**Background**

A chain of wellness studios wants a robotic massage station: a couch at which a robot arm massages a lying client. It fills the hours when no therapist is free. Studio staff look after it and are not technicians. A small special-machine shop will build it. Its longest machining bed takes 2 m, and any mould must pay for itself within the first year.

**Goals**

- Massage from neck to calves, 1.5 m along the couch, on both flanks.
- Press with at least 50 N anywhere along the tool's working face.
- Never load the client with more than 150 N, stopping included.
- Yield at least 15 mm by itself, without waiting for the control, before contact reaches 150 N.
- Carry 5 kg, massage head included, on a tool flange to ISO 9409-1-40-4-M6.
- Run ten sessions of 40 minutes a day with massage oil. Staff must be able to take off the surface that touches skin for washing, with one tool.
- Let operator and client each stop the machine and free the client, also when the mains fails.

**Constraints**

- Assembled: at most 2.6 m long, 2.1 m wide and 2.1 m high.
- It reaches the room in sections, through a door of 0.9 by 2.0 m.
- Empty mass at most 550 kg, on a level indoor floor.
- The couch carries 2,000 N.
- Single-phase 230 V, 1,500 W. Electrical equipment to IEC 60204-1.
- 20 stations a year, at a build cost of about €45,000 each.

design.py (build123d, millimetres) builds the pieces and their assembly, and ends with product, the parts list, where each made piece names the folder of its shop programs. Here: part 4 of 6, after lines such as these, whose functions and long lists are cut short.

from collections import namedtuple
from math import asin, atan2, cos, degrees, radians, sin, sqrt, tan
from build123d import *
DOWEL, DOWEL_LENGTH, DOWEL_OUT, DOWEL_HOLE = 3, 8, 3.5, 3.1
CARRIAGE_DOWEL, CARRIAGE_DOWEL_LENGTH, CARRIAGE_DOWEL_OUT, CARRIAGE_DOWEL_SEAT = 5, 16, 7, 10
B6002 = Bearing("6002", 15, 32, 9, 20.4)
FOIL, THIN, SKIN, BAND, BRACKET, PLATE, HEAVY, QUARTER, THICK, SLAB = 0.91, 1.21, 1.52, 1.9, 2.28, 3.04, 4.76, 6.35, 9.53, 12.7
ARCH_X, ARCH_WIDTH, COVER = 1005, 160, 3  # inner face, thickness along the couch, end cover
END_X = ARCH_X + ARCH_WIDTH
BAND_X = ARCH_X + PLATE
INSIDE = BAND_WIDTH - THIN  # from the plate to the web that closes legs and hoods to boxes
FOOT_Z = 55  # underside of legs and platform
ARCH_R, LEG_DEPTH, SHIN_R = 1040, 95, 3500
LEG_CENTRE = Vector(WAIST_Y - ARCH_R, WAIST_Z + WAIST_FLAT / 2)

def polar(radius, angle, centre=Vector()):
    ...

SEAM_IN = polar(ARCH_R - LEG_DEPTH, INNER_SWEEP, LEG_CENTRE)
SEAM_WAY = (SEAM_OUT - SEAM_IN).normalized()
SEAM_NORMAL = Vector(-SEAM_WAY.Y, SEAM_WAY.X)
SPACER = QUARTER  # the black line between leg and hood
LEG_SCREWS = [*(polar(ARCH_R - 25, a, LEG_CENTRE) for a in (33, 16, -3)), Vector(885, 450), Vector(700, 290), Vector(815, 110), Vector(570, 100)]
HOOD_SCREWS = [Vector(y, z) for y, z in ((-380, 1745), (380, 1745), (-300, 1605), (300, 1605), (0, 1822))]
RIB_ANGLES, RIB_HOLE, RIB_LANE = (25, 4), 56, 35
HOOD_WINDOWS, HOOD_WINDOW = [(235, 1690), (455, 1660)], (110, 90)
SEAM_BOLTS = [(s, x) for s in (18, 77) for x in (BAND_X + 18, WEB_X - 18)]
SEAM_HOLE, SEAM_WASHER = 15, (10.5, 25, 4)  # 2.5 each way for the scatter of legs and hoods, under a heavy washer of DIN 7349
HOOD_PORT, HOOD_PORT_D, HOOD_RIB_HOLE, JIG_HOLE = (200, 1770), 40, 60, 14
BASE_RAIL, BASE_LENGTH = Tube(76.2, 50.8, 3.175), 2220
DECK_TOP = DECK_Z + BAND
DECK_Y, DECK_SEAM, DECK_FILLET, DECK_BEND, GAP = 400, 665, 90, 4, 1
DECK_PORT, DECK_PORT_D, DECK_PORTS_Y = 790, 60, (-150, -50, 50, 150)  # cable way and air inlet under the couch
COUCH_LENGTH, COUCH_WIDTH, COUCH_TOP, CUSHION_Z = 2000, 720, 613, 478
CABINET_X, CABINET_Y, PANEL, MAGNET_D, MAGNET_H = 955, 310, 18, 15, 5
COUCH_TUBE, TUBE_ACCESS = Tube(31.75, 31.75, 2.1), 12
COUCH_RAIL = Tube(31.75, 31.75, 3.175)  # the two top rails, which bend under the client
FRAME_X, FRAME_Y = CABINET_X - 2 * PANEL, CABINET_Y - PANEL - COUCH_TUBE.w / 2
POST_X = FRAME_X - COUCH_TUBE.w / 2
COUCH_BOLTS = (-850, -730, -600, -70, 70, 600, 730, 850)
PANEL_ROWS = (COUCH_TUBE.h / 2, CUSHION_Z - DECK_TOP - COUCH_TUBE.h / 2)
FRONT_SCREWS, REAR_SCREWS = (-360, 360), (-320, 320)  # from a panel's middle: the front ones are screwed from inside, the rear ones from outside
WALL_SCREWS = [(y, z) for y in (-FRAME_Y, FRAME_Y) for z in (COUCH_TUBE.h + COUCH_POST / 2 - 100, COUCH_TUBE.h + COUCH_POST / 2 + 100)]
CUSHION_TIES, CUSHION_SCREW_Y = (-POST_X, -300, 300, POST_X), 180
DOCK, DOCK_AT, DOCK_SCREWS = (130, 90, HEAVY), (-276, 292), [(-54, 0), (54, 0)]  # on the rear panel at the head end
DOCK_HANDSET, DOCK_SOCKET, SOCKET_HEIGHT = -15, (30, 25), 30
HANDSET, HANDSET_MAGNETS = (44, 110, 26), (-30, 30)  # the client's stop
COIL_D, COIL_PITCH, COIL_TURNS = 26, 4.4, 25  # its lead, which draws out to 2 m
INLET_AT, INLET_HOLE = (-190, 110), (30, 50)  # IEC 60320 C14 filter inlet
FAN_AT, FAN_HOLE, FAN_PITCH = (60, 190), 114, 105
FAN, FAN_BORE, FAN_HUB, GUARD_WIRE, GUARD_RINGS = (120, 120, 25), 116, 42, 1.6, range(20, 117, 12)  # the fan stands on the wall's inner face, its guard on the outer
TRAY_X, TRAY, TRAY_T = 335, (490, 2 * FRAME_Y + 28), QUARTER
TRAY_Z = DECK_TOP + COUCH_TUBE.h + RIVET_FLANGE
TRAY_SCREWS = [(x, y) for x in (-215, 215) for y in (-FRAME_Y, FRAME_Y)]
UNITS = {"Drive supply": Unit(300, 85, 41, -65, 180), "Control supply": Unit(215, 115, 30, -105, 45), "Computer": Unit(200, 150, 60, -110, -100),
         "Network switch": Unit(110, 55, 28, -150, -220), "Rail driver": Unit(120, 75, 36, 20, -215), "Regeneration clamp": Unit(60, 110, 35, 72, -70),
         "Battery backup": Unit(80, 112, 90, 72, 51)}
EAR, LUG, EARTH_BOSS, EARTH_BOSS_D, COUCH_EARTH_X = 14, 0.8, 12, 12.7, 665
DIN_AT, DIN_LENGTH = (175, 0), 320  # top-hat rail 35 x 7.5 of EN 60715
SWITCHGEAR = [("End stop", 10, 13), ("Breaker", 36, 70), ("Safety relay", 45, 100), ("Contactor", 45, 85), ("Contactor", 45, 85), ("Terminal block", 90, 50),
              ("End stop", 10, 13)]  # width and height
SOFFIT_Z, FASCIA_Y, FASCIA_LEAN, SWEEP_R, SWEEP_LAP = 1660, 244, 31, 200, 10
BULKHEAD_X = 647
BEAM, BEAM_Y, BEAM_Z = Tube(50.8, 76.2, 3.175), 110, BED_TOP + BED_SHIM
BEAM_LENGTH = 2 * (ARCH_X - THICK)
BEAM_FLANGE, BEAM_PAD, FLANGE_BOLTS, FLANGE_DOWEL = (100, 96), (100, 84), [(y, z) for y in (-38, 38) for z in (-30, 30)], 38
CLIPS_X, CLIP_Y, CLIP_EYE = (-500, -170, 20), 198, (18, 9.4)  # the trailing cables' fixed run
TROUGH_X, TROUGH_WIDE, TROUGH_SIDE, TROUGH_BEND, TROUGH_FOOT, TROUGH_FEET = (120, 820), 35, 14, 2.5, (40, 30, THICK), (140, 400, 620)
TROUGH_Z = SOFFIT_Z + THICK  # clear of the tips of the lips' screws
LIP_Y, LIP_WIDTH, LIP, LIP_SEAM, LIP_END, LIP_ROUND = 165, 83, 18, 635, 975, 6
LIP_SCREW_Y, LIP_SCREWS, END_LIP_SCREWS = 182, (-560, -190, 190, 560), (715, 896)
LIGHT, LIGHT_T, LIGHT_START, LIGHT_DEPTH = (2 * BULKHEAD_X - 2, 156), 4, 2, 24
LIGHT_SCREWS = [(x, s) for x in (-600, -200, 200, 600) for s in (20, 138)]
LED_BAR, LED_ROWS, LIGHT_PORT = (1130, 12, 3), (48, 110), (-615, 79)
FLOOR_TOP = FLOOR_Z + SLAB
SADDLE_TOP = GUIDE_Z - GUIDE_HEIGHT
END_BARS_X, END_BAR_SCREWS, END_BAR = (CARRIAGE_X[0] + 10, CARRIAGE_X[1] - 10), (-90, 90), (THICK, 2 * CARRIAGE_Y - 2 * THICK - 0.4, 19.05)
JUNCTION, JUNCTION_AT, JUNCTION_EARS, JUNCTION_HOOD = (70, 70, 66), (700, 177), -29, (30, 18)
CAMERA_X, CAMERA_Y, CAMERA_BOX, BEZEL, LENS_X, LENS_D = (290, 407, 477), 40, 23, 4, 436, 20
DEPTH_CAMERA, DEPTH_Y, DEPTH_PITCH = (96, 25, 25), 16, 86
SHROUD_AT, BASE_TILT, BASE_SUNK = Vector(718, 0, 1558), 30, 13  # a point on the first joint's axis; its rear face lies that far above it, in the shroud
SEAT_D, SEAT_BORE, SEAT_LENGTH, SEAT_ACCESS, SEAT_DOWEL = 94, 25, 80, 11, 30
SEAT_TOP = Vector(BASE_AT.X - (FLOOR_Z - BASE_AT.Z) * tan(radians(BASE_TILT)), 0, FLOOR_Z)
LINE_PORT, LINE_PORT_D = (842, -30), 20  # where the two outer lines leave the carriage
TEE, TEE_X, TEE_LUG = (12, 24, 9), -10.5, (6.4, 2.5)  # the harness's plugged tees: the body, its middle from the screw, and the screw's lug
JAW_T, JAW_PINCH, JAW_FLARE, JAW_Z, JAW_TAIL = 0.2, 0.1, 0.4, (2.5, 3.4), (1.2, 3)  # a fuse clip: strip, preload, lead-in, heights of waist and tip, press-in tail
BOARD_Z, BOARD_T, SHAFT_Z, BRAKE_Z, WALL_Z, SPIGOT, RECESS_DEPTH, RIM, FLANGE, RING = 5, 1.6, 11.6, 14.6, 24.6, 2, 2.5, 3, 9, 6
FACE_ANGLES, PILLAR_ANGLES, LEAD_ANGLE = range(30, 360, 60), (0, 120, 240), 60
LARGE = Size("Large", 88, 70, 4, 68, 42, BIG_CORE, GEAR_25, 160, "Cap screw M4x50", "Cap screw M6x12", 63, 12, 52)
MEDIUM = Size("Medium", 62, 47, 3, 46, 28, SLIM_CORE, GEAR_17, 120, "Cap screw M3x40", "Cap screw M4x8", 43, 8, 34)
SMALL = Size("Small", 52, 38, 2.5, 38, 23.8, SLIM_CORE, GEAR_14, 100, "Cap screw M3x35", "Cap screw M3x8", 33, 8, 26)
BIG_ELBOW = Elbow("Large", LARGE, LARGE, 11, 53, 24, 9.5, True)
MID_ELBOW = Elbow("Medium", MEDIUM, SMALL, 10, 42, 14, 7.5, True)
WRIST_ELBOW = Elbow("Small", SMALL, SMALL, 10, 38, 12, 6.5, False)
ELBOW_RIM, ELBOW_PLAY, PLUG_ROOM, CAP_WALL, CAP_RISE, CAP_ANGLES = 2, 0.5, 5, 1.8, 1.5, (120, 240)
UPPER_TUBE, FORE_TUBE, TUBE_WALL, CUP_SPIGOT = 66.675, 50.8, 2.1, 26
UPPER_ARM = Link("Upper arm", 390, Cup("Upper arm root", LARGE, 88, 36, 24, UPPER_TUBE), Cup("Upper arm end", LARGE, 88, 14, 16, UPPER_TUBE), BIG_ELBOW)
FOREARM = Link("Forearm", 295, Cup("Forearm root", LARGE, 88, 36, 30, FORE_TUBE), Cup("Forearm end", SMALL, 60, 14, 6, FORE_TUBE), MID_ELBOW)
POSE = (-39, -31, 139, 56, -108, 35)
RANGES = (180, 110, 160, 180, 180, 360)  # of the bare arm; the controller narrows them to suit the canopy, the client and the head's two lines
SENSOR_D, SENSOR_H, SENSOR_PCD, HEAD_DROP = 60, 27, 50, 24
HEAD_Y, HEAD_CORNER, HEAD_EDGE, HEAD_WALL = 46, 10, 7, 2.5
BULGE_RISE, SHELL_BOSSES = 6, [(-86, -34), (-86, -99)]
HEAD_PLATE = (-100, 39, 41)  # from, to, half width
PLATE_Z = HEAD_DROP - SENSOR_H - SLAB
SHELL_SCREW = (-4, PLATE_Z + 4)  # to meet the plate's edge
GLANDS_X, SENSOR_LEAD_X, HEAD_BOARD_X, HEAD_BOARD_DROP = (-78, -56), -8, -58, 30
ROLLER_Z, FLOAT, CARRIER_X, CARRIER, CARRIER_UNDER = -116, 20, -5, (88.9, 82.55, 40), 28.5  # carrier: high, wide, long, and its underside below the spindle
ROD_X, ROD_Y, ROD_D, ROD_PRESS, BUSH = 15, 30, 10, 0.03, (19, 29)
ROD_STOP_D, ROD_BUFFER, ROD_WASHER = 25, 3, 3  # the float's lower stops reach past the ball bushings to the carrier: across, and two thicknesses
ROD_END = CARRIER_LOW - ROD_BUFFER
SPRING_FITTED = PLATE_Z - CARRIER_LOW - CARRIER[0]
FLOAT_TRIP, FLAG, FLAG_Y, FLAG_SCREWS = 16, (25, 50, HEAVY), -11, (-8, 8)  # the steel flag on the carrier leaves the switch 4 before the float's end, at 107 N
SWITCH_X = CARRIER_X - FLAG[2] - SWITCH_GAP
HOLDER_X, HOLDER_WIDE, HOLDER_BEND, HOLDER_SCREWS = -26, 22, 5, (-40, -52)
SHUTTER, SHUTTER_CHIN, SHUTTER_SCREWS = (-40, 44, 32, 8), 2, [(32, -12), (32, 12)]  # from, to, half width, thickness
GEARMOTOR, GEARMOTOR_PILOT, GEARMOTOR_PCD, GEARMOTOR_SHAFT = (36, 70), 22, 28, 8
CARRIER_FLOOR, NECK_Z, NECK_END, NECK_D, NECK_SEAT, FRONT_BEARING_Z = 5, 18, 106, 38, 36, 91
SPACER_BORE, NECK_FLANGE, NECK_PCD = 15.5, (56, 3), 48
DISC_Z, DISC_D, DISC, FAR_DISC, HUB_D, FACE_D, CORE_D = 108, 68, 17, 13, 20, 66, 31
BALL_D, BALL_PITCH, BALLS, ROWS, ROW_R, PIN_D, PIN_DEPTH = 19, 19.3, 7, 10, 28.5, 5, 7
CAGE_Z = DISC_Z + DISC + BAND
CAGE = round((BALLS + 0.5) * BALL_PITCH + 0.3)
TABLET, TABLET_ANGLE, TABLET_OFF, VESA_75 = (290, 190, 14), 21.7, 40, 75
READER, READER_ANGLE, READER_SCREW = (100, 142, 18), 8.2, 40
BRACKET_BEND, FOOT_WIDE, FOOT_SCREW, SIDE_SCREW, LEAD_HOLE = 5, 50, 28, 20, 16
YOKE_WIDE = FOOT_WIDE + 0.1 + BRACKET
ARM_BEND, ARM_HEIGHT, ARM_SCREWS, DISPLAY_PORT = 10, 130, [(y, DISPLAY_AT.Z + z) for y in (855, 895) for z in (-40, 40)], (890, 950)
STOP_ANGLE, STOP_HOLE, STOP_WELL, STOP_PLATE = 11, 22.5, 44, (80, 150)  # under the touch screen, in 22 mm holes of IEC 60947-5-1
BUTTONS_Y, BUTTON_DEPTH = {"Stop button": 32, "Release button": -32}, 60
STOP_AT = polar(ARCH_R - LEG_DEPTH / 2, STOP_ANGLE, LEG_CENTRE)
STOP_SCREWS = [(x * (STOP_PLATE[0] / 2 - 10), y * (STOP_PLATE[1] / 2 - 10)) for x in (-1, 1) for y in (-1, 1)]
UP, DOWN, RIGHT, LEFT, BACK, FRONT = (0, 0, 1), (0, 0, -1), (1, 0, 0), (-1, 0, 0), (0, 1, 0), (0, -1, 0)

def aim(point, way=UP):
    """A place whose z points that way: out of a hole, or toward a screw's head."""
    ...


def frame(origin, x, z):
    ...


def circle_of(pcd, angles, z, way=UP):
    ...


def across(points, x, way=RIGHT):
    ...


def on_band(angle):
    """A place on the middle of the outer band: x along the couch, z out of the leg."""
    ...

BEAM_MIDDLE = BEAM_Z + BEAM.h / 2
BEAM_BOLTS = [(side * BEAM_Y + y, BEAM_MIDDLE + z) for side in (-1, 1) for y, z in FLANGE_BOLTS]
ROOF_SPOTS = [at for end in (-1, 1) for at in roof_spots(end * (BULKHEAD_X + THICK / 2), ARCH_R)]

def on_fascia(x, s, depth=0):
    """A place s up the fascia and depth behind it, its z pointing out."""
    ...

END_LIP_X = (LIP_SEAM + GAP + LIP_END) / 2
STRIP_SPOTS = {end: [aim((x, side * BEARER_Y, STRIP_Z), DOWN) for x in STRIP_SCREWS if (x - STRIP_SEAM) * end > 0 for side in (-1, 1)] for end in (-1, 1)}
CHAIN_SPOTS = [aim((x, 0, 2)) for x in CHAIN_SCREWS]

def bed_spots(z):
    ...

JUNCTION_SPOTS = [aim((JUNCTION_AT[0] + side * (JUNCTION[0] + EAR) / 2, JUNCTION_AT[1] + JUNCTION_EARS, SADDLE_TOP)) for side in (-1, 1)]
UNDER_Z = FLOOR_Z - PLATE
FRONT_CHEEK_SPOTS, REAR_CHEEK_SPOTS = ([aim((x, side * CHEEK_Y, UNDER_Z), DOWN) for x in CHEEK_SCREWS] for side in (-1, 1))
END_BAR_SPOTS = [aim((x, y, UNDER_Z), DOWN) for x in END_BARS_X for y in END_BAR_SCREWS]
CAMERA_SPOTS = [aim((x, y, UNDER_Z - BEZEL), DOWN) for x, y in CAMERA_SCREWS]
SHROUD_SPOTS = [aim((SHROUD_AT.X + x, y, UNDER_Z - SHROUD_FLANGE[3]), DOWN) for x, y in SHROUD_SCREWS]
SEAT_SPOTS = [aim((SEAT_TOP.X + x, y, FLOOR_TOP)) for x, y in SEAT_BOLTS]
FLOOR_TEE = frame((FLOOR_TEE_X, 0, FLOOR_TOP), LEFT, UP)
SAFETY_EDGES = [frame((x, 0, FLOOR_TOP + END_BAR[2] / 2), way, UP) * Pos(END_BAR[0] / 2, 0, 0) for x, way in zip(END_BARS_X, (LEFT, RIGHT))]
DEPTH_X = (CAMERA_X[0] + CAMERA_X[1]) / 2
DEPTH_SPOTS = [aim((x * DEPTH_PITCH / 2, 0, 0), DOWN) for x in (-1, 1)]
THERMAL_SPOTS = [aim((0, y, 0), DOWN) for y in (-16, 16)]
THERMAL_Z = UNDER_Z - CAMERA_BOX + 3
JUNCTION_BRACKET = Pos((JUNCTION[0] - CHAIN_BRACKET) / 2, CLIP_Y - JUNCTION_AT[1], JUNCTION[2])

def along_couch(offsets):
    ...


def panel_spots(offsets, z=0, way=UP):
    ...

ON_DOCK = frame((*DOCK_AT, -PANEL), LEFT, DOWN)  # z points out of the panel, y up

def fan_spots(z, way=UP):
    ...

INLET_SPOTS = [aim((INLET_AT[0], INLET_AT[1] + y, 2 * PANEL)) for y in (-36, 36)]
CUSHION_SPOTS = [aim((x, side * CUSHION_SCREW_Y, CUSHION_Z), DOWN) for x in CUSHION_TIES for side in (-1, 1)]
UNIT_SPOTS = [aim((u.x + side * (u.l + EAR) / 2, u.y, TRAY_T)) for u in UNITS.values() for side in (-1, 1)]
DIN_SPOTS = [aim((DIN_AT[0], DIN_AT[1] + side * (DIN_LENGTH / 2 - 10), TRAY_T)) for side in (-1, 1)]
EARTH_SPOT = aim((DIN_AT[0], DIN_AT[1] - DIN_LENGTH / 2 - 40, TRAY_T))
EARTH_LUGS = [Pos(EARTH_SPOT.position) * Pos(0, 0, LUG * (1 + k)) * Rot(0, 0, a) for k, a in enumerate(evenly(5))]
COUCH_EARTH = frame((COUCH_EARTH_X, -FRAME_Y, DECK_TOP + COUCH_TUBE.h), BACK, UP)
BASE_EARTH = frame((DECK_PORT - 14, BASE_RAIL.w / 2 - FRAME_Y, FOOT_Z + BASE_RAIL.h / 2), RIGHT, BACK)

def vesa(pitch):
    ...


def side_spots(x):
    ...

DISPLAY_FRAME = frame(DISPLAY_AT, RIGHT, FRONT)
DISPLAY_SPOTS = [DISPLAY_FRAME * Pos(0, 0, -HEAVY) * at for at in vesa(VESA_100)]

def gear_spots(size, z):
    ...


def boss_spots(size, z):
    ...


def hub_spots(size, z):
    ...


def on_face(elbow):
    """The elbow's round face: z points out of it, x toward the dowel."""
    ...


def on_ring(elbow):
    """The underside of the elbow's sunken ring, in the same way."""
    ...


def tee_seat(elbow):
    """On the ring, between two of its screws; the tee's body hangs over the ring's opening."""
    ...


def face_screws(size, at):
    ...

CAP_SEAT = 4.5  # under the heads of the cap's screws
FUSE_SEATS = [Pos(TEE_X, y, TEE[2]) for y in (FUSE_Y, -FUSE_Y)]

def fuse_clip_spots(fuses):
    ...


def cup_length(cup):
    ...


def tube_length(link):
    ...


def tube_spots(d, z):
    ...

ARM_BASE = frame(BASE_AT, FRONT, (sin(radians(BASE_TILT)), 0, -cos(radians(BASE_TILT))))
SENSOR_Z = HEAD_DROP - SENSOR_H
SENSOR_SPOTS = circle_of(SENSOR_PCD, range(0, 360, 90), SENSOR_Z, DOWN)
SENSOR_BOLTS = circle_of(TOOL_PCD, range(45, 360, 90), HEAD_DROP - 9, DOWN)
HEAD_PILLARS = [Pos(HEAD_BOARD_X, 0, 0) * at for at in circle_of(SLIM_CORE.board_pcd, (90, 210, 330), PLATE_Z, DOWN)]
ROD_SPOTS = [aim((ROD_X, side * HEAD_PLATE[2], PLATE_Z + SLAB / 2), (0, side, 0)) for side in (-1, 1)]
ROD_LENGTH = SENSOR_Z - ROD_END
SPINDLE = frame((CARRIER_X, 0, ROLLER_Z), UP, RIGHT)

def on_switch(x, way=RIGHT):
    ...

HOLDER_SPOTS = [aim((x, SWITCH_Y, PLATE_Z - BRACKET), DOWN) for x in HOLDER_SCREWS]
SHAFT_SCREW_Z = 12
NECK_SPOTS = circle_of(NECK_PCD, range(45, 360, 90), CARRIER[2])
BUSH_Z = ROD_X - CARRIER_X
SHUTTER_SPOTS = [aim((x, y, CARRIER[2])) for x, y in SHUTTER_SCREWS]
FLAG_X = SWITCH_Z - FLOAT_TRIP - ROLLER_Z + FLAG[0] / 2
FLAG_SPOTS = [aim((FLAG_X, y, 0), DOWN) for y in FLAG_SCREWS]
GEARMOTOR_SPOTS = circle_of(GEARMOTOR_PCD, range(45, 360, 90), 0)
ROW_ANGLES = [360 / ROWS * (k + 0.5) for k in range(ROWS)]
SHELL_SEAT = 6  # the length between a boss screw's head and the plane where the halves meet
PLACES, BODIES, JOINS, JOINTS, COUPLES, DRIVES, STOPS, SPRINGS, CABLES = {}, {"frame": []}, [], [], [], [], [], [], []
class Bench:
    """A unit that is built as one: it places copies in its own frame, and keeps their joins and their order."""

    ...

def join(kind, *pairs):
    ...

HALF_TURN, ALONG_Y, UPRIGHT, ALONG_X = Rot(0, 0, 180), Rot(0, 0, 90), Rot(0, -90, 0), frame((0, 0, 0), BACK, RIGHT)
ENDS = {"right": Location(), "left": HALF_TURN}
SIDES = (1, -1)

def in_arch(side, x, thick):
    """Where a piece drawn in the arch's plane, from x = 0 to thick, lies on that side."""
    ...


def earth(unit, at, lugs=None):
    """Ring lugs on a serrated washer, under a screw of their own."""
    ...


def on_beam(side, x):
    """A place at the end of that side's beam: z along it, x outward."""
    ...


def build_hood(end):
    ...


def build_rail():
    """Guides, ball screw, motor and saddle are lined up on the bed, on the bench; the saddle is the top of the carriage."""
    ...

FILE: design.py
CHAIN_ENDS = {"frame": Pos(TROUGH_FEET[0], CLIP_Y, TROUGH_Z + THIN), "carriage": Pos(*JUNCTION_AT, SADDLE_TOP) * JUNCTION_BRACKET}


def build_canopy(station):
    """Canopy and hoods are dowelled and bolted on the bench; the whole top is then lowered between the slanted ends of the legs, which centre and carry it."""
    canopy = Bench("canopy")
    beams = canopy.fit("Beam", [Pos(0, side * BEAM_Y, BEAM_MIDDLE) for side in SIDES])
    ends = [end * on_beam(side, BEAM_LENGTH / 2) for end in ENDS.values() for side in SIDES]
    flanges = [canopy.fit("Beam flange", at, Plane(at).z_dir, 20, weld=[beams[at.position.Y < 0]]) for at in ends]
    bulkheads = canopy.fit("Bulkhead", [end * Pos(BULKHEAD_X + THICK / 2, 0, 0) for end in ENDS.values()], UP, 180, weld=beams)
    boxes = [canopy.fit("Light box", end, end.y_axis.direction, 160, weld=bulkheads) for end in ENDS.values()]
    feet = canopy.fit("Trough foot", [Pos(x, CLIP_Y, SOFFIT_Z) for x in TROUGH_FEET], UP, 20, weld=[boxes[0]])
    canopy.fit("Chain trough", Location(), RIGHT, 720, weld=feet)
    for flange, at in zip(flanges, ends):
        canopy.fit("Frame dowel" if at.position.Y > 0 else "Diamond pin", at * Pos(FLANGE_DOWEL, 0, 0), Plane(at).z_dir, 20, press=[flange])
    for end, box in zip(ENDS.values(), boxes):
        out = Plane(end * on_fascia(0, 0)).z_dir
        canopy.fit("Light standoff", [end * on_fascia(x, s, LIGHT_DEPTH) for x, s in LIGHT_SCREWS], -out, 22, press=[box])
        canopy.fit("Light grommet", end * on_fascia(LIGHT_PORT[0] * end.x_axis.direction.X, LIGHT_PORT[1], LIGHT_DEPTH - SKIN), out, 30, snap=[box])
        canopy.fit("LED bar", [end * on_fascia(0, s, LIGHT_DEPTH - SKIN) for s in LED_ROWS], out, 30, glue=[box])
    canopy.fit("Cable clip", [Pos(x, CLIP_Y, SOFFIT_Z) for x in CLIPS_X], UP, 10, glue=[boxes[0]])
    canopy.take(build_rail(), DOWN, 160)
    canopy.screw("Cap screw M6x16", bed_spots(BEAM_Z + BEAM.wall), sunk=BEAM.h - 10)
    canopy.fit("Junction box", Pos(*JUNCTION_AT, SADDLE_TOP), body="carriage")
    canopy.along((0, 0, 6), (40, 0, 0), (0, 0, 150))
    canopy.screw("Cap screw M4x10", [at * Pos(0, 0, 2) for at in JUNCTION_SPOTS], "carriage")
    for body, at in CHAIN_ENDS.items():
        canopy.fit("Chain bracket", at, UP, 20, body)
        canopy.screw("Button screw M3x8", [at * spot for spot in CHAIN_SPOTS], body)
    for name, end in ENDS.items():
        canopy.take(build_hood(name), end.x_axis.direction, 400)
        canopy.screw("Cap screw M8x22", [end * at for at in across(BEAM_BOLTS, BAND_X + THICK)])
    station.take(canopy, UP, 100)
    for side in SIDES:
        for end in ENDS.values():
            for s, x in SEAM_BOLTS:  # they go in through the window in the hood's web
                seat, arch = SEAM_IN + SEAM_WAY * s + SEAM_NORMAL * (SPACER + THICK), Bench("arch", end)
                bolt = Bench(f"seam bolt {len(PLACES.get('Seam washer', [])) + 1}", end * aim((x, side * seat.X, seat.Y), (0, side * SEAM_NORMAL.X, SEAM_NORMAL.Y)))
                bolt.fit("Seam washer")
                bolt.screw("Cap screw M10x30", [Pos(0, 0, SEAM_WASHER[2])])
                station.take(bolt)
                moves = SEAM_NORMAL * 32, Vector(HOOD_WINDOWS[1]) - seat - SEAM_NORMAL * 26
                station.along(*(arch.way((0, side * move.X, move.Y)) for move in moves), arch.way((ARCH_WIDTH, 0, 0)))
    for name, end in (("Short soffit strip", 1), ("Soffit strip", -1)):
        station.fit(name, Location(), DOWN, 140)
        station.screw("Button screw M4x8", STRIP_SPOTS[end])


def close_covers(station):
    station.fit("Middle roof", Location(), UP, 60)
    station.screw("Button screw M4x8", ROOF_SPOTS)
    for end in ENDS.values():
        station.fit("Light panel", end * on_fascia(0, LIGHT_START + LIGHT[1] / 2, LIGHT_T), Plane(end * on_fascia(0, 0)).z_dir, 30)
        station.screw("Sign cap M5x12", [end * on_fascia(x, s) for x, s in LIGHT_SCREWS])
        lip_z, lip_y = SOFFIT_Z - SKIN - LIP, LIP_Y + LIP_WIDTH / 2
        station.fit("Middle lip", end * Pos(0, lip_y, lip_z + LIP) * Rot(180, 0, 0), DOWN, 50)
        station.fit("End lip", [end * Pos(side * END_LIP_X, lip_y, lip_z + LIP) * Rot(180, 0, 0) for side in SIDES], DOWN, 50)
        station.screw("Sheet screw 4.2x22", [end * aim((x, LIP_SCREW_Y, lip_z + 4), DOWN) for x in (*LIP_SCREWS, *END_LIP_SCREWS, *(-x for x in END_LIP_SCREWS))])
        out = end.x_axis.direction
        station.fit("Leg cover", [end * in_arch(side, END_X - COVER, COVER) for side in SIDES], out, 20)
        station.fit("Hood cover", end * Pos(END_X - COVER, 0, 0), out, 20)
        station.screw("Sign cap M5x12", [end * at for at in across([*HOOD_SCREWS, *((side * p.X, p.Y) for side in SIDES for p in LEG_SCREWS)], END_X)])


CONSOLE = HALF_TURN * Pos(BAND_X, 0, 0)
STOP_FRAME = HALF_TURN * frame((ARCH_X, STOP_AT.X, STOP_AT.Y), (0, *tuple(polar(1, STOP_ANGLE))[:2]), LEFT)


def build_screens(station, display_leg):
    at = CONSOLE * on_band(TABLET_ANGLE)
    out = Plane(at).z_dir
    foot = Bench("screen foot", at)
    bracket = foot.fit("Screen foot")
    for spot in side_spots(FOOT_WIDE - BRACKET):
        foot.fit("Clinch nut", spot * FACING, -Plane(spot).z_dir, 10, press=[bracket])
    station.take(foot, out, 20)
    station.fit("Console grommet", at * Pos(0, 0, BRACKET), out, 20, snap=["Console band-1"])
    station.fit("Display grommet", aim((-ARCH_X, *DISPLAY_PORT), RIGHT), RIGHT, 20, snap=[display_leg])
    station.screw("Sheet screw 4.2x9.5", [at * Pos(x, 0, BRACKET) for x in (-FOOT_SCREW, FOOT_SCREW)])
    tablet = Bench("touch screen", at)
    tablet.fit("Touch screen", Pos(0, 0, TABLET_OFF))
    tablet.fit("Screen yoke", Location(), DOWN, 20)
    tablet.screw("Button screw M4x8", [Pos(0, 0, TABLET_OFF - BRACKET) * spot for spot in vesa(VESA_75)])
    station.take(tablet, out, 40)
    station.screw("Button screw M4x8", [at * spot for spot in side_spots(YOKE_WIDE)])
    at = CONSOLE * on_band(READER_ANGLE)
    station.fit("Card reader", at, Plane(at).z_dir, 20)
    station.screw("Sheet screw 4.2x13", [at * Pos(x, 0, 4) for x in (-READER_SCREW, READER_SCREW)])
    station.fit("Display arm", Location(), RIGHT, 20)
    station.screw("Button screw M5x16", across(ARM_SCREWS, HEAVY - ARCH_X))
    station.fit("Display", DISPLAY_FRAME, FRONT, 20)
    station.screw("Cap screw M4x10", DISPLAY_SPOTS)
    stop = Bench("stop", STOP_FRAME)
    stop.fit("Stop plate")
    for name, y in BUTTONS_Y.items():
        stop.fit(name, Pos(0, y, BAND), UP, 70)
        stop.fit("Stop button ring", Pos(0, y, 0), DOWN, 70)
    station.take(stop, RIGHT, 70)
    station.screw("Button screw M4x8", [STOP_FRAME * Pos(x, y, BAND) for x, y in STOP_SCREWS])


TRAY_FRAME = Pos(TRAY_X, 0, TRAY_Z)
WALL = frame((FRAME_X, 0, DECK_TOP), BACK, RIGHT)


def panel_frame(x, side):
    return frame((x, side * (CABINET_Y - PANEL), DECK_TOP), (side, 0, 0), (0, -side, 0))


DOCK_FRAME = panel_frame(-FRAME_X / 2, 1) * ON_DOCK * Pos(0, 0, DOCK[2])  # on the dock's face


def on_din_rail(k):
    """The place of the k-th unit in the row of switchgear, on the tray."""
    widths = [width for _, width, _ in SWITCHGEAR]
    return Pos(DIN_AT[0], DIN_AT[1] + sum(widths[:k]) + widths[k] / 2 - sum(widths) / 2, TRAY_T)

def build_couch(station):
    couch, half = Bench("couch frame"), COUCH_TUBE.h / 2
    low, high, rails = DECK_TOP + half, CUSHION_Z - half, {}
    for side, sill in zip(SIDES, couch.fit("Couch sill", [Pos(0, side * FRAME_Y, low) for side in SIDES])):
        posts = [couch.fit(name, Pos(x, side * FRAME_Y, (low + high) / 2) * Rot(0, 0, 180 * (x > 0)) * UPRIGHT, UP, 20, weld=[sill])
                 for name, x in (("Corner post", -POST_X), ("Middle post", 0), ("Corner post", POST_X))]
        rails[side] = sill, couch.fit("Couch rail", Pos(0, side * FRAME_Y, high), UP, 20, weld=posts)
    couch.fit("Couch tie", [Pos(x, 0, high) * ALONG_Y for x in CUSHION_TIES], UP, 50, weld=[rails[side][1] for side in SIDES])
    couch.fit("Earth boss", COUCH_EARTH, UP, 20, weld=[rails[-1][0]])
    earth(couch, COUCH_EARTH * Pos(0, 0, EARTH_BOSS))
    for side in SIDES:
        couch.fit("Rivet nut", [Pos(TRAY_X + x, y, DECK_TOP + COUCH_TUBE.h) for x, y in TRAY_SCREWS if y * side > 0], UP, 20, crimp=[rails[side][0]])
    for tube, z in zip(rails[1], (low, high)):
        couch.fit("Rivet nut", [aim((x, CABINET_Y - PANEL, z), BACK) for x in along_couch(REAR_SCREWS)], BACK, 20, crimp=[tube])
    station.take(couch, UP, 30)
    station.screw("Cap screw M6x16", [aim((x, side * FRAME_Y, DECK_TOP + COUCH_TUBE.wall)) for x in COUCH_BOLTS for side in SIDES], sunk=COUCH_TUBE.h)
    for x in along_couch([0]):
        station.fit("Side panel", panel_frame(x, -1), FRONT, 30)
        seats = [aim((u, v, tube.wall)) for u in FRONT_SCREWS for v, tube in zip(PANEL_ROWS, (COUCH_TUBE, COUCH_RAIL))]
        station.screw("Sheet screw 4.2x16", [panel_frame(x, -1) * at for at in seats], sunk=COUCH_TUBE.w)
    tray = Bench("tray", TRAY_FRAME)
    tray.fit("Tray")
    for name, unit in UNITS.items():
        tray.fit(name, Pos(unit.x, unit.y, TRAY_T), UP, 20)
    tray.fit("DIN rail", Pos(*DIN_AT, TRAY_T), UP, 20)
    tray.screw("Button screw M4x8", [at * Pos(0, 0, 2) for at in UNIT_SPOTS])
    tray.screw("Button screw M4x6", [at * Pos(0, 0, 1) for at in DIN_SPOTS])
    earth(tray, EARTH_SPOT, EARTH_LUGS)
    for k, (name, _, _) in enumerate(SWITCHGEAR):
        tray.fit(name, on_din_rail(k), BACK, DIN_LENGTH)
    tray.screw("Set screw M4x12", [on_din_rail(k) * Pos(0, 0, 13) for k in (0, len(SWITCHGEAR) - 1)])
    station.take(tray)
    station.along(tray.way((0, 0, 15)), tray.way((0, 650, 0)))
    for x, y in TRAY_SCREWS:  # they go in through the open rear
        station.screw("Button screw M6x18", [TRAY_FRAME * aim((x, y, TRAY_T))])
        station.along((0, 0, 200), (0, DECK_Y - y, 0))
    wall = Bench("service wall", WALL)
    wall.fit("Service wall")
    wall.fit("Fan", Pos(*FAN_AT, 0), DOWN, 20)
    wall.screw("Sheet screw 4.2x38", [Pos(*FAN_AT, 0) * at for at in fan_spots(-FAN[2], DOWN)])
    wall.fit("Fan guard", Pos(*FAN_AT, 2 * PANEL), UP, 20)
    wall.fit("Mains inlet", Pos(*INLET_AT, 2 * PANEL), UP, 70)
    wall.screw("Sheet screw 4.2x16", [Pos(*FAN_AT, 2 * PANEL) * at for at in fan_spots(GUARD_WIRE)] + [at * Pos(0, 0, 4) for at in INLET_SPOTS])
    station.take(wall, RIGHT, 30)
    station.fit("End wall", HALF_TURN * WALL, LEFT, 30)
    station.screw("Sheet screw 4.8x22", [end * WALL * aim((x, y, -COUCH_TUBE.wall), DOWN) for end in ENDS.values() for x, y in WALL_SCREWS], sunk=COUCH_TUBE.h)
    cushion = Bench("cushion")
    board = cushion.fit("Cushion board")
    cushion.fit("Cushion foam", Location(), UP, 20, glue=[board])
    cushion.fit("Cushion cover", Location(), UP, 150, glue=[board])
    station.take(cushion, UP, 20)
    for at in CUSHION_SPOTS:
        screw = station.lay("Sheet screw 4.8x16", at * Pos(0, 0, COUCH_TUBE.wall))
        station.steps.append({"put": [screw], "path": [(0, 0, -50), (-at.position.X / 8, 0, 0), (0, 3 * CUSHION_SCREW_Y - at.position.Y, 0)]})
    left, right = (panel_frame(x, 1) for x in along_couch([0]))
    panel = Bench("handset panel", left)
    panel.fit("Handset panel")
    dock = panel.fit("Handset dock", ON_DOCK, DOWN, 10)
    panel.screw("Sheet screw 4.2x16", [ON_DOCK * Pos(u, v, DOCK[2]) for u, v in DOCK_SCREWS])
    panel.fit("Handset connector", ON_DOCK * Pos(*DOCK_SOCKET, DOCK[2]), DOWN, 15)
    station.take(panel, BACK, 70)
    station.fit("Rear panel", right, BACK, 70)
    station.screw("Button screw M6x30", [at * spot for at in (left, right) for spot in panel_spots(REAR_SCREWS, -PANEL, DOWN)])
    handset = Bench("handset", DOCK_FRAME * Pos(DOCK_HANDSET, 0, 0))
    case = handset.fit("Client stop")
    handset.fit("Magnet", [Pos(0, y, 0) for y in HANDSET_MAGNETS], DOWN, 10, glue=[case], magnet=[dock])
    station.take(handset, BACK, 60)


# ---------------------------------------------------------------- arm
def hinge(name, on, moves, at, **more):
    JOINTS.append({"name": name, "type": "hinge", "on": on, "moves": moves, "at": at.position, "axis": Plane(at).z_dir, **more})


# Rated and peak N m (motor times ratio times 0.75 for the gear's losses), and degrees a second at 48 V.
# The gears bear it: their limits for the mean and the repeated peak torque are 140 and 229, 51 and 70, 14 and 36 N m.
RATINGS = {"Large": (130, 200, 60), "Medium": (32, 54, 80), "Small": (14, 28, 150)}
LINKS = ["carriage", "shoulder", "upper arm", "forearm", "wrist 1", "wrist 2", "head"]
JOINT_SIZES = [LARGE, LARGE, LARGE, MEDIUM, SMALL, SMALL]
JOINT_FRAMES, ELBOW_FRAMES, TEES = [], [], []


def build_joint(k, at):
    """Joint k with its rear face at that place; gives the unit and the frame of its output face.

    The screws of carriage, arm and head go in with threadlocker, but for the one that holds the roller's cage."""
    size, name, fixed, moved = JOINT_SIZES[k], f"J{k + 1}", LINKS[k], LINKS[k + 1]
    core, kind, spinning, turn = size.core, size.name, f"{name} rotor", Rot(0, 0, POSE[k] + 180)
    joint = Bench(name, at, fixed)
    housing = joint.fit(f"{kind} housing")
    stator = joint.fit(f"{kind} stator", travel=40, glue=[housing])
    joint.fit(f"Wave spring {core.bearing.outside}", Pos(0, 0, size.wall_end - core.bearing.width), UP, 40)
    spindle = joint.aside("rotor", spinning)
    shaft = spindle.fit(f"{core.name} rotor shaft")
    spindle.fit(f"{core.name} tube bush", Location(), DOWN, 15, press=[shaft])
    rotor = spindle.fit(f"{kind} rotor", glue=[shaft])
    rear = spindle.bearing(core.bearing, size.wall_end - core.bearing.width, DOWN, spinning, fixed)
    front = spindle.bearing(core.bearing, size.shield_z, UP, spinning, fixed)
    joint.take(spindle, UP, 60)
    cover = joint.aside("shield")
    shield = cover.fit(f"{kind} shield")
    cover.fit(f"{core.name} shaft seal", Pos(0, 0, size.gear_z - core.seal[1]), UP, 10, press=[shield])
    joint.take(cover, UP, 30)
    cam = joint.fit(f"{kind} wave generator", travel=15, body=spinning, glue=[shaft])
    for piece, z in (("circular spline", 0), ("gear shim", size.shim_z), ("gear case", 0)):
        joint.fit(f"{kind} {piece}", Pos(0, 0, z), UP, 15)
    output = joint.aside("output", moved)
    inner = output.lay(f"{kind} output bearing inner", turn)
    output.put([inner, output.lay(f"{kind} output bearing outer", body=fixed)], UP, 20)
    flexspline = output.fit(f"{kind} flexspline", turn, DOWN, 10)
    output.screw(size.boss_screw, [turn * spot for spot in boss_spots(size, size.boss_z - size.gear.boss_t)], sunk=size.gear.length)
    tube = output.fit(f"{kind} cable tube", turn, UP, size.length, glue=[inner])
    output.fit(f"{core.name} V-ring", Pos(0, 0, size.teeth_end), DOWN, size.gear_z + 10, press=[tube])
    joint.take(output, UP, size.gear_z + size.gear.length)
    joint.screw(size.gear_screw, gear_spots(size, size.flange_z - size.gear.screw - 0.5))
    joint.fit("Tool flange" if k == 5 else f"{kind} flange", turn, UP, 10, moved)
    joint.screw(f"Cap screw M{size.screw}x10", [turn * spot for spot in hub_spots(size, size.hub_seat)], moved)
    disc = joint.lay(f"{core.name} brake disc", body=spinning)
    joint.put([joint.lay(f"{core.name} brake"), disc], DOWN, 35)
    join("press", (rear[0], shaft), (front[0], shaft))
    join("glue", (front[1], shield), (disc, shaft))
    joint.fit("Joint pillar", circle_of(core.board_pcd, PILLAR_ANGLES, BRAKE_Z, DOWN), DOWN, 35)
    joint.fit(f"{core.name} motor encoder ring", Location(), DOWN, 20, spinning, glue=[shaft])
    joint.fit(f"{core.name} output encoder ring", turn, DOWN, 20, moved, glue=[tube])
    joint.fit(f"{core.name} drive board", Pos(0, 0, BOARD_Z + BOARD_T) * Rot(180, 0, 0), DOWN, 15)
    joint.screw("Cap screw M2.5x6", circle_of(core.board_pcd, PILLAR_ANGLES, BOARD_Z, DOWN))
    zero = POSE[k] if k < 4 else 0
    hinge(name, fixed, moved, at * Pos(0, 0, size.length), range=(-RANGES[k] - zero, RANGES[k] - zero))
    hinge(spinning, fixed, spinning, at)
    COUPLES.append({"follows": spinning, "drive": name, "ratio": -size.ratio, "between": [cam, flexspline], "unit": True})
    DRIVES.append({"joint": name, "by": [stator, rotor], **dict(zip(("rated", "peak", "speed"), RATINGS[kind])), "brake": True})
    JOINT_FRAMES.append(at)
    return joint, at * Pos(0, 0, size.length) * turn


FACING = Rot(180, 0, 0)  # from a face's frame to that of the face which lies on it


def build_elbow(elbow, at, body):
    unit = Bench(f"elbow {len(ELBOW_FRAMES) + 1}", at, body)
    block_ = unit.fit(f"{elbow.name} elbow")
    for face, size in ((on_face(elbow), elbow.face), (on_ring(elbow), elbow.ring)):
        unit.fit("Dowel", face * Pos(size.pcd / 2, 0, DOWEL_OUT - DOWEL_LENGTH), Plane(face).z_dir, 50, press=[block_])
    ELBOW_FRAMES.append((elbow, at, body))
    return unit


def add_elbow(station, elbow, face, body):
    """Screws an elbow by its round face onto that face, and gives the frame of its ring."""
    at = face * FACING * on_face(elbow).inverse()
    station.take(build_elbow(elbow, at, body), Plane(face).z_dir, 10)
    station.screw(elbow.face.face_screw, face_screws(elbow.face, at * on_face(elbow)), body)
    return at * on_ring(elbow)


def hang(station, unit, size, ring, body):
    station.take(unit, Plane(ring).z_dir, size.d / 2)
    station.screw(size.face_screw, face_screws(size, ring), body, size.d)


# The tees that feed J1 to J5, each with the fuse of its stub and, where the trunk narrows too, that of the trunk
TEE_FUSES = [("Harness tee", "Fuse 7 A"), ("Harness tee", "Fuse 7 A"), ("Elbow harness tee", "Fuse 7 A", "Fuse 7 A"), ("Harness tee", "Fuse 3 A"),
             ("Wrist harness tee", "Fuse 3 A", "Fuse 3 A")]


def add_tee(unit, at, body):
    piece, *fuses = TEE_FUSES[len(TEES)]
    tee = Bench(f"tee {len(TEES) + 1}", at, body)
    clips = tee.fit("Fuse clip", fuse_clip_spots(len(fuses)), UP, 10, press=[tee.fit(piece)])
    for k, fuse in enumerate(fuses):
        tee.fit(fuse, FUSE_SEATS[k] * Pos(0, 0, JAW_T), UP, 10, clamp=clips[2 * k:2 * k + 2])
    unit.take(tee, Plane(at).z_dir, 50)
    unit.screw("Cap screw M3x8", [at * Pos(0, 0, TEE_LUG[1])], body, 50)
    TEES.append((body, at))


def close_elbow(station, tee=False):
    """The elbow that was put on last. Where it feeds a joint it takes a tee, and the leads are plugged in while it lies open; the cap is a plain lid."""
    elbow, at, body = ELBOW_FRAMES[-1]
    if tee:
        add_tee(station, at * tee_seat(elbow), body)
    station.fit(f"{elbow.name} cap", at, Plane(at).z_dir, elbow.ring.d / 2 + 10, body)
    station.screw("Cap screw M3x10", [at * spot for spot in circle_of(elbow.ring.pcd, CAP_ANGLES, RING - elbow.sink + CAP_SEAT)], body, elbow.ring.d)


def build_link(link, at, body):
    unit, start, length = Bench(link.name.lower() + " link", at, body), cup_length(link.root), tube_length(link)
    end = Pos(0, 0, start + length + cup_length(link.end))
    tube = unit.fit(f"{link.name} tube", Pos(0, 0, start))
    unit.fit(link.root.name, Location(), DOWN, 35, glue=[tube])
    unit.fit(link.end.name, end * FACING, UP, 35, glue=[tube])
    unit.screw("Button screw M4x8", [spot for z in (CUP_SPIGOT / 2, length - CUP_SPIGOT / 2) for spot in tube_spots(link.root.tube, start + z)])
    return unit, at * end


def build_carriage_floor(station, first):
    """The first joint goes on its seat, and this under the floor, before the floor is hung on the cheeks."""
    seat = Bench("seat", ARM_BASE, "carriage")
    block_ = seat.fit("Arm seat")
    seat.fit("Dowel", Pos(LARGE.pcd / 2, 0, DOWEL_OUT - DOWEL_LENGTH), UP, 10, press=[block_])
    pins = [ARM_BASE.inverse() * Pos(SEAT_TOP + Vector(0, y, CARRIAGE_DOWEL_OUT - CARRIAGE_DOWEL_LENGTH)) for y in (-SEAT_DOWEL, SEAT_DOWEL)]
    seat.fit("Carriage dowel", pins, Plane(pins[0]).z_dir, 20, press=[block_])
    hang(seat, first, LARGE, Location(), "carriage")
    floor = Bench("carriage floor", body="carriage")
    floor.fit("Carriage floor")
    cover = floor.fit("Carriage cover", Location(), DOWN, 10)
    floor.fit("Line grommet", aim((*LINE_PORT, UNDER_Z), DOWN), DOWN, 20, snap=[cover])
    bars = floor.fit("End bar", [Pos(x, 0, FLOOR_TOP) for x in END_BARS_X], UP, 10)
    floor.screw("Button screw M5x25", END_BAR_SPOTS)
    for bar, at in zip(bars, SAFETY_EDGES):
        floor.fit("Safety edge", at, at.x_axis.direction, 20, glue=[bar])
    floor.take(seat, DOWN, 20)
    floor.screw("Cap screw M8x25", SEAT_SPOTS)
    add_tee(floor, FLOOR_TEE, "carriage")
    floor.fit("Shroud", Pos(SHROUD_AT), Plane(ARM_BASE).z_dir, 190)
    floor.screw("Button screw M4x16", SHROUD_SPOTS)
    cameras = floor.aside("cameras")
    cameras.fit("Camera housing")
    cameras.fit("Depth camera", [Pos(DEPTH_X, y, UNDER_Z) for y in (-DEPTH_Y, DEPTH_Y)], UP, 10)
    cameras.fit("Thermal camera", Pos(LENS_X, 0, THERMAL_Z), UP, 40)
    cameras.screw("Button screw M3x8", [Pos(DEPTH_X, y, UNDER_Z - BEZEL) * at for y in (-DEPTH_Y, DEPTH_Y) for at in DEPTH_SPOTS] + [Pos(LENS_X, 0, THERMAL_Z - 3) * at for at in THERMAL_SPOTS])
    floor.take(cameras, DOWN, 40)
    floor.screw("Button screw M4x16", CAMERA_SPOTS)
    station.take(floor, DOWN, 50)
    station.screw("Button screw M5x25", FRONT_CHEEK_SPOTS + REAR_CHEEK_SPOTS, "carriage")


STRAPS = []


def strap(station, name, at, body, around):
    copy = station.lay(name, at, body)
    station.steps.append({"put": [copy], "in_place": "wound"})
    join("tie", (copy, around))
    STRAPS.append(at)


def build_arm(station):
    """From the base outward; gives the frame of the head."""
    joint, face = build_joint(0, ARM_BASE)
    build_carriage_floor(station, joint)
    tubes, ring = [], add_elbow(station, BIG_ELBOW, face, LINKS[1])
    for k, link in ((1, UPPER_ARM), (2, FOREARM)):
        joint, face = build_joint(k, ring)
        hang(station, joint, LARGE, ring, LINKS[k])
        close_elbow(station, tee=True)
        ring = add_elbow(station, BIG_ELBOW, face, LINKS[k + 1])
        unit, face = build_link(link, ring, LINKS[k + 1])
        hang(station, unit, LARGE, ring, LINKS[k + 1])
        close_elbow(station)
        tubes.append(ring)
        ring = add_elbow(station, link.elbow, face, LINKS[k + 1])
    joint, face = build_joint(3, ring)
    hang(station, joint, MEDIUM, ring, LINKS[3])
    close_elbow(station, tee=True)
    # The fifth joint goes on its elbow's round face before that elbow's ring goes on the fourth.
    at = face * FACING * on_ring(MID_ELBOW).inverse()
    wrist = Bench("wrist")
    wrist.take(build_elbow(MID_ELBOW, at, LINKS[4]))
    joint, end = build_joint(4, at * on_face(MID_ELBOW))
    hang(wrist, joint, SMALL, at * on_face(MID_ELBOW), LINKS[4])
    station.take(wrist, Plane(face).z_dir, 35)
    station.screw(MEDIUM.face_screw, face_screws(MEDIUM, at * on_ring(MID_ELBOW)), LINKS[4])
    close_elbow(station, tee=True)
    ring = add_elbow(station, WRIST_ELBOW, end, LINKS[5])
    joint, face = build_joint(5, ring)
    hang(station, joint, SMALL, ring, LINKS[5])
    close_elbow(station)
    strap(station, "Upper arm strap", tubes[0] * Pos(0, 0, 170) * Rot(0, 0, 90), LINKS[2], "Upper arm tube-1")
    strap(station, "Forearm strap", tubes[1] * Pos(0, 0, 130) * Rot(0, 0, 180), LINKS[3], "Forearm tube-1")
    strap(station, "Wrist strap", JOINT_FRAMES[4] * Pos(0, 0, 15) * Rot(0, 0, 270), LINKS[4], "Small housing-1")
    return face * Pos(0, 0, HEAD_DROP) * FACING


def build_cage(unit):
    """The pins are bonded into both discs, so that the cage comes off the spindle in one piece, for washing, by the one screw in its end."""
    cage = unit.aside("cage", "roller")
    disc = cage.fit("Drive disc")
    cage.fit("Drive plate", Pos(0, 0, CAGE_Z - BAND), UP, 10)
    cage.fit("Roller core", Pos(0, 0, CAGE_Z), UP, 30)
    rows = circle_of(2 * ROW_R, ROW_ANGLES, CAGE_Z)
    pins = cage.fit("Ball pin", [row * Pos(0, 0, -BAND - PIN_DEPTH) for row in rows], UP, 15, glue=[disc])
    cage.fit("Ball spacer", [row * Pos(0, 0, 0.1) for row in rows[::2]], UP, CAGE + 15)
    for k in range(BALLS):
        for n in (*range(1, ROWS, 2), *range(0, ROWS, 2)):
            ball, at = cage.aside(f"ball {k + 1} of row {n + 1}"), rows[n] * Pos(0, 0, 0.1 + (k + 1 - n % 2 / 2) * BALL_PITCH)
            ball.fit("Ball", at, UP, 25, press=[ball.fit("Ball bush", at)])
            cage.take(ball, UP, CAGE + 15)
    cage.fit("Ball spacer", [row * Pos(0, 0, 0.1 + BALLS * BALL_PITCH) for row in rows[1::2]], UP, 25)
    cage.fit("Face plate", Pos(0, 0, CAGE_Z + CAGE), UP, 15)
    cage.fit("Far disc", Pos(0, 0, CAGE_Z + CAGE + BAND), UP, 15, glue=pins)
    unit.take(cage, UP, 50)
    unit.screw("Cap screw M6x150", [Pos(0, 0, CAGE_Z + CAGE + BAND + FAR_DISC - 6)], "roller")


def build_carrier(at):
    """Gearmotor, neck and roller on the carrier that floats on the head's rods."""
    unit = Bench("carrier", at * SPINDLE, "float")
    carrier = unit.fit("Carrier")
    unit.fit("Ball bushing", [aim((-CARRIER_UNDER, y, BUSH_Z), RIGHT) for y in (-ROD_Y, ROD_Y)], LEFT, 35, glue=[carrier])
    unit.fit("Ball bushing", [aim((CARRIER[0] - CARRIER_UNDER, y, BUSH_Z), LEFT) for y in (-ROD_Y, ROD_Y)], RIGHT, 35, glue=[carrier])
    motor, shaft = unit.lay("Gearmotor"), unit.lay("Gearmotor shaft", body="roller")
    unit.put([motor, shaft], DOWN, 30)
    unit.screw("Cap screw M3x10", [spot * Pos(0, 0, CARRIER_FLOOR) for spot in GEARMOTOR_SPOTS])
    unit.fit("Float flag", Pos(FLAG_X, -FLAG_Y, -FLAG[2]), DOWN, 20)
    unit.screw("Button screw M4x12", [spot * Pos(0, 0, FLAG[2]) for spot in FLAG_SPOTS])
    roller = unit.aside("spindle", "roller")
    spindle = roller.fit("Spindle")
    rear = roller.lay("Bearing 6002 inner", Pos(0, 0, NECK_Z)), roller.lay("Bearing 6002 outer", Pos(0, 0, NECK_Z), "float")
    roller.put(list(rear), UP, 130)
    roller.fit("Bearing spacer", travel=130)
    neck = roller.fit("Neck", travel=130, body="float")
    roller.fit(f"Wave spring {B6002.outside}", Pos(0, 0, FRONT_BEARING_Z), UP, 60, "float")
    front = roller.bearing(B6002, FRONT_BEARING_Z, UP, "roller", "float")
    join("press", (rear[0], spindle), (front[0], spindle), (rear[1], neck))
    roller.fit("Neck seal", Pos(0, 0, NECK_END - 5), UP, 50, "float", press=[neck])
    unit.take(roller, UP, 45)
    unit.screw("Button screw M4x12", [spot * Pos(0, 0, NECK_FLANGE[1]) for spot in NECK_SPOTS])
    unit.screw("Set screw M4x6", [aim((0.5 - GEARMOTOR_SHAFT / 2 - 6, 0, SHAFT_SCREW_Z), LEFT)], "roller")
    unit.fit("Shutter", Location(), UP, 110)
    unit.screw("Button screw M3x10", [spot * Pos(0, 0, SHUTTER[3] - 3) for spot in SHUTTER_SPOTS])
    build_cage(unit)
    hinge("roller", "float", "roller", unit.at)
    DRIVES.append({"joint": "roller", "by": [motor, shaft], "rated": 1.2, "peak": 3, "speed": 2400})
    return unit, carrier


def build_head(station, at):
    head = Bench("head", at, "head")
    head.steps = station.steps
    head.fit("Force sensor", Location(), DOWN, 15)
    head.screw("Cap screw M6x16", SENSOR_BOLTS, sunk=SENSOR_H)
    top = head.aside("plate")
    plate = top.fit("Head plate")
    rods = [Pos(ROD_X, y, ROD_END) for y in (-ROD_Y, ROD_Y)]
    seats = [rod * Pos(0, 0, ROD_BUFFER + CARRIER[0]) for rod in rods]
    top.fit("Guide rod", rods, DOWN, 20, press=[plate])
    top.screw("Set screw M4x5", [spot * Pos(0, 0, ROD_Y + ROD_D / 2 + 5 - HEAD_PLATE[2]) for spot in ROD_SPOTS])
    stop = top.fit("Float stop", aim((ROD_X - 5, 0, PLATE_Z), DOWN), DOWN, 15)
    top.fit("Switch holder", Location(), DOWN, 10)
    top.screw("Button screw M4x12", HOLDER_SPOTS)
    top.fit("Float switch", on_switch(SWITCH_X), LEFT, 30)
    top.fit("Switch nut", on_switch(HOLDER_X), RIGHT, 20)
    top.fit("Switch nut", on_switch(HOLDER_X - BRACKET, LEFT), LEFT, 45)
    for name, x in zip(("Data connector", "Power connector"), GLANDS_X):
        top.fit(name, Pos(x, 0, SENSOR_Z), UP, 15)
    top.fit("Head pillar", HEAD_PILLARS, DOWN, 15)
    top.fit("Small drive board", Pos(HEAD_BOARD_X, 0, PLATE_Z - HEAD_BOARD_DROP - BOARD_T) * ALONG_Y, DOWN, 10)
    top.screw("Cap screw M2.5x6", [spot * Pos(0, 0, HEAD_BOARD_DROP + BOARD_T) for spot in HEAD_PILLARS])
    head.take(top, DOWN, 10)
    head.screw("Cap screw M4x20", [spot * Pos(0, 0, SLAB) for spot in SENSOR_SPOTS])
    springs = head.fit("Float spring", seats, DOWN, ROD_LENGTH)
    unit, carrier = build_carrier(at)
    head.take(unit, DOWN, ROD_BUFFER + CARRIER[0] + 10)
    buffers = head.fit("Rod buffer", rods, DOWN, 15)
    head.fit("Rod washer", [rod * Pos(0, 0, -ROD_WASHER) for rod in rods], DOWN, 10)
    head.screw("Cap screw M5x10", [aim(rod.position - Vector(0, 0, ROD_WASHER), DOWN) for rod in rods])
    for name, side in (("Rear shell", 1), ("Front shell", -1)):
        head.fit(name, Location(), (0, side, 0), HEAD_Y + 10)
        head.screw("Button screw M3x8", [aim((SHELL_SCREW[0], side * (HEAD_Y - 2), SHELL_SCREW[1]), (0, side, 0))])
    head.screw("Sheet screw 2.9x16", [aim((x, -SHELL_SEAT, z), FRONT) for x, z in SHELL_BOSSES])
    JOINTS.insert(len(JOINTS) - 1, {"name": "float", "type": "slide", "on": "head", "moves": "float", "at": head.point((ROD_X, 0, ROLLER_Z)), "axis": head.way(UP), "range": (0, FLOAT)})
    STOPS.extend([{"joint": "float", "at": 0, "between": [carrier, buffers[0]]}, {"joint": "float", "at": FLOAT, "between": [carrier, stop]}])
    for spring, seat in zip(springs, seats):
        SPRINGS.append({"copy": spring, "from": ["float", head.point(seat.position)], "to": ["head", head.point(seat.position + Vector(0, 0, SPRING_FITTED))]})


# ---------------------------------------------------------------- cables
BEND = 3.6  # the radius of a bend, in diameters
JACKET, DATA, BLUE_LINE = "black rubber", "grey rubber", "#1f78d1 rubber"
LEG_LANE = -(BAND_X + INSIDE / 2 + RIB_LANE)
LIVE, NEUTRAL, EARTH, PLUS = "#7a4a21 rubber", "#2a5fb4 rubber", "#8fb52a rubber", "#c0281e rubber"
FEED = 7  # from the junction box to the first tee: 2 x 1.5 mm2 and a screened pair
ARM_CORE, WRIST_CORE, HAND_CORE = 2, 1.4, 1.1  # loose fine-stranded PTFE cores of 1.5, 0.5 and 0.25 mm2, and the bus's twisted pair of the same girth
SLACK_R, SLACK_PITCH, SLACK_QUARTERS = 9.5, 1.05, 9  # the coil that takes up a joint's turn: radius and pitch in core diameters, and its quarter turns
MOTOR_LEAD, PLUG_ANGLE, BRAKE_ANGLE, PLUG_R = {"Large": 3.2, "Small": 2.5}, -60, 180, {"Large": 20, "Small": 10}


def on(body, *points):
    return [(body, Vector(p)) for p in points]


def cable(d, finish, way, radius=None):
    """A cable along straight runs, with round corners between them."""
    runs = [b - a for (_, a), (_, b) in zip(way, way[1:])]
    room = [run.length / (1 if k in (0, len(runs) - 1) else 2) for k, run in enumerate(runs)]
    through = [[*way[0], runs[0].normalized()]]
    for k, (body, corner) in enumerate(way[1:-1]):
        before, after = runs[k].normalized(), runs[k + 1].normalized()
        back = min((radius or BEND * d) * tan(radians(before.get_angle(after)) / 2), room[k], room[k + 1])
        through += [[body, corner - before * back, before], [body, corner + after * back, after]]
    through.append([*way[-1], runs[-1].normalized()])
    CABLES.append({"d": d, "finish": finish, "through": [p for p, after in zip(through, through[1:]) if (after[1] - p[1]).length > 1] + through[-1:]})


def slack_line(way):
    """The points of a line that hangs free, each with its direction."""
    return [[body, p, (after - before).normalized()] for (_, before), (body, p), (_, after) in zip(way, way[1:], way[2:])]


def beside(way, offsets, across=None):
    """The way of one cable of a bundle: at each point an offset (across, up) that turns with the bundle."""
    runs = [(b - a).normalized() for (_, a), (_, b) in zip(way, way[1:])]
    across, shifted = across or runs[0].cross(Vector(UP)).normalized(), []
    for (body, point), (u, v), before, after in zip(way, offsets, [runs[0], *runs], [*runs, runs[-1]]):
        middle = (before + after).normalized()
        shift = across * u + across.cross(before) * v
        shifted.append((body, point + shift - before * (shift.dot(middle) / before.dot(middle))))
        across -= middle * (2 * across.dot(middle))
    return shifted

def terminal(name, k, copy=0):
    """The k-th terminal on top of a unit on the tray; switchgear has a row on each shoulder."""
    if name in UNITS:
        unit = UNITS[name]
        return (TRAY_FRAME * Pos(unit.x + unit.l / 2 - 8, unit.y - unit.w / 2 + 8 + 10 * k, TRAY_T + unit.h)).position
    place = [n for n, gear in enumerate(SWITCHGEAR) if gear[0] == name][copy]
    _, width, high = SWITCHGEAR[place]
    return (TRAY_FRAME * on_din_rail(place) * Pos(33 - 66 * (k % 2), 5 + 8 * (k // 2) - width / 2, 0.7 * high)).position


def at_height(point, z):
    return Vector(point.X, point.Y, z)


def wire_couch():
    def bridge(d, finish, a, b):
        z = TRAY_Z + 115 + 3 * len(CABLES)
        cable(d, finish, on("frame", a, at_height(a, z), at_height(b, z), b))

    def from_wall(d, finish, at, depth, b):
        a, z = (WALL * Pos(*at, 2 * PANEL - depth)).position, TRAY_Z + 115 + 3 * len(CABLES)
        cable(d, finish, on("frame", a, a - Vector(110, 0, 0), at_height(b + Vector(120, 0, 0), z), at_height(b, z), b))

    bosses = [boss * Pos(0, 0, EARTH_BOSS + LUG) for boss in (COUCH_EARTH, BASE_EARTH)]
    *lugs, couch_lug, base_lug = [(lug * Pos(14, 0, 4)).position for lug in (*(TRAY_FRAME * lug for lug in EARTH_LUGS), *bosses)]
    for k, (finish, end) in enumerate(((LIVE, terminal("Breaker", 0)), (NEUTRAL, terminal("Breaker", 4)), (EARTH, lugs[0]))):
        from_wall(3, finish, (INLET_AT[0], INLET_AT[1] + 12 * (1 - k)), 60, end)
    for k, (finish, start) in enumerate(((LIVE, terminal("Breaker", 1)), (NEUTRAL, terminal("Breaker", 5)), (EARTH, lugs[1]))):
        bridge(3, finish, start, terminal("Drive supply", k))
    for k, finish in enumerate((PLUS, JACKET)):
        bridge(4, finish, terminal("Drive supply", 5 + k), terminal("Battery backup", 8 + k))
        bridge(3, finish, terminal("Battery backup", 5 + k), terminal("Control supply", k))
    bridge(3, EARTH, lugs[2], terminal("Control supply", 2))
    bridge(3, DATA, terminal("Battery backup", 0), terminal("Computer", 13))
    bridge(4, PLUS, terminal("Battery backup", 2), terminal("Contactor", 1))
    bridge(4, PLUS, terminal("Contactor", 0), terminal("Contactor", 1, 1))
    bridge(4, PLUS, terminal("Contactor", 0, 1), terminal("Terminal block", 0))
    bridge(4, JACKET, terminal("Battery backup", 3), terminal("Terminal block", 2))
    bridge(5, JACKET, terminal("Control supply", 8), terminal("Terminal block", 4))
    for k, (d, unit) in enumerate(((5, "Computer"), (4, "Network switch"), (6, "Rail driver"), (4, "Safety relay"))):
        bridge(d, JACKET, terminal("Terminal block", 6 + 2 * k), terminal(unit, 0))
    for copy in (0, 1):
        bridge(3, JACKET, terminal("Safety relay", 1 + 2 * copy), terminal("Contactor", 8, copy))
    bridge(3, JACKET, terminal("Safety relay", 2), terminal("Rail driver", 1))
    bridge(5, DATA, terminal("Computer", 2), terminal("Network switch", 1))
    bridge(5, DATA, terminal("Network switch", 2), terminal("Rail driver", 2))
    bridge(4, DATA, terminal("Safety relay", 6), terminal("Computer", 3))
    bridge(4, DATA, terminal("Computer", 4), terminal("Safety relay", 7))
    bridge(4, DATA, terminal("Safety relay", 9), terminal("Computer", 6))
    bridge(4, JACKET, terminal("Terminal block", 18), terminal("Safety relay", 8))
    from_wall(3, JACKET, FAN_AT, 2 * PANEL + FAN[2] - 2, terminal("Terminal block", 14))
    bridge(6, JACKET, terminal("Terminal block", 16), terminal("Regeneration clamp", 8))
    bridge(3, EARTH, lugs[3], couch_lug)
    port = Vector(DECK_PORT, DECK_PORTS_Y[0], TRAY_Z + 60)
    cable(3, EARTH, on("frame", lugs[4], at_height(lugs[4], port.Z), port, at_height(port, base_lug.Z), base_lug))


def wire_handset():
    """From the safety relay to the socket, with slack to set the panel down, and on by the coiled lead."""
    def dock(x, y, z):
        return (DOCK_FRAME * Pos(x, y, z)).position

    start, (x, y), out = terminal("Safety relay", 5), DOCK_SOCKET, SOCKET_HEIGHT + 14
    cable(4, JACKET, on("frame", start, at_height(start, TRAY_Z + 270), dock(x - 900, 0, -200), dock(x - 200, -200, -200), dock(x, y, -200), dock(x, y, -10)))
    cable(4, JACKET, on("frame", dock(x, y, SOCKET_HEIGHT), dock(x, y, out), dock(x, y - 30, out)))
    radius, top = COIL_D / 2, y - 45
    for k in range(4 * COIL_TURNS + 1):
        at, way = polar(radius, 90 * k), polar(1, 90 * k + 90)
        CABLES[-1]["through"].append(["frame", dock(x + at.Y, top - COIL_PITCH * k / 4, out - radius + at.X), dock(way.Y, 0, way.X) - dock(0, 0, 0)])
    low, down, middle = top - COIL_PITCH * COIL_TURNS - 20, Vector(DOWN), HANDSET[2] / 2
    tail = [(dock(x + 15, low, out - 4), down), (dock((x + DOCK_HANDSET) / 2, low - 35, out / 2), Vector(RIGHT)), (dock(DOCK_HANDSET, low, middle), -down),
            (dock(DOCK_HANDSET, -HANDSET[1] / 2, middle), -down)]
    CABLES[-1]["through"] += [["frame", point, way] for point, way in tail]


def up_the_leg(side, start, slot, angle):
    """From a terminal, through the deck and up a leg of the left arch as far as that angle; five slots lie round a sixth."""
    lane, low, z = LEG_LANE, FOOT_Z + 22, TRAY_Z + 125
    port_y, pass_x = side * DECK_PORTS_Y[-1], -(BASE_LENGTH / 2 + END_X) / 2
    arch = [polar(ARCH_R - LEG_DEPTH / 2 - 4, a, LEG_CENTRE) for a in range(-10, angle + 1, 7)]
    way = on("frame", (0, port_y, z), (-DECK_PORT, port_y, z), (-DECK_PORT, port_y, low), (pass_x, port_y, low), (pass_x, side * 660, low), (pass_x, side * 790, 260),
             *((lane, side * p.X, p.Y) for p in arch))
    offset = tuple(polar(8 * (slot < 5), 72 * slot))[:2]
    return on("frame", start, at_height(start, z + offset[1])) + beside(way, [offset] * len(way))


def into_canopy(side, start, slot, port_side, lane):
    """On through the hood, and through its port."""
    u, v = tuple(polar(9, 72 * lane))[:2]
    x, y, z = -(END_X - 60) + 10 * lane, port_side * HOOD_PORT[0] + u, HOOD_PORT[1] + v
    return up_the_leg(side, start, slot, 53) + on("frame", (x, side * 400, 1700 + v), (x, side * 290, z), (x, y, z), (60 - ARCH_X, y, z))
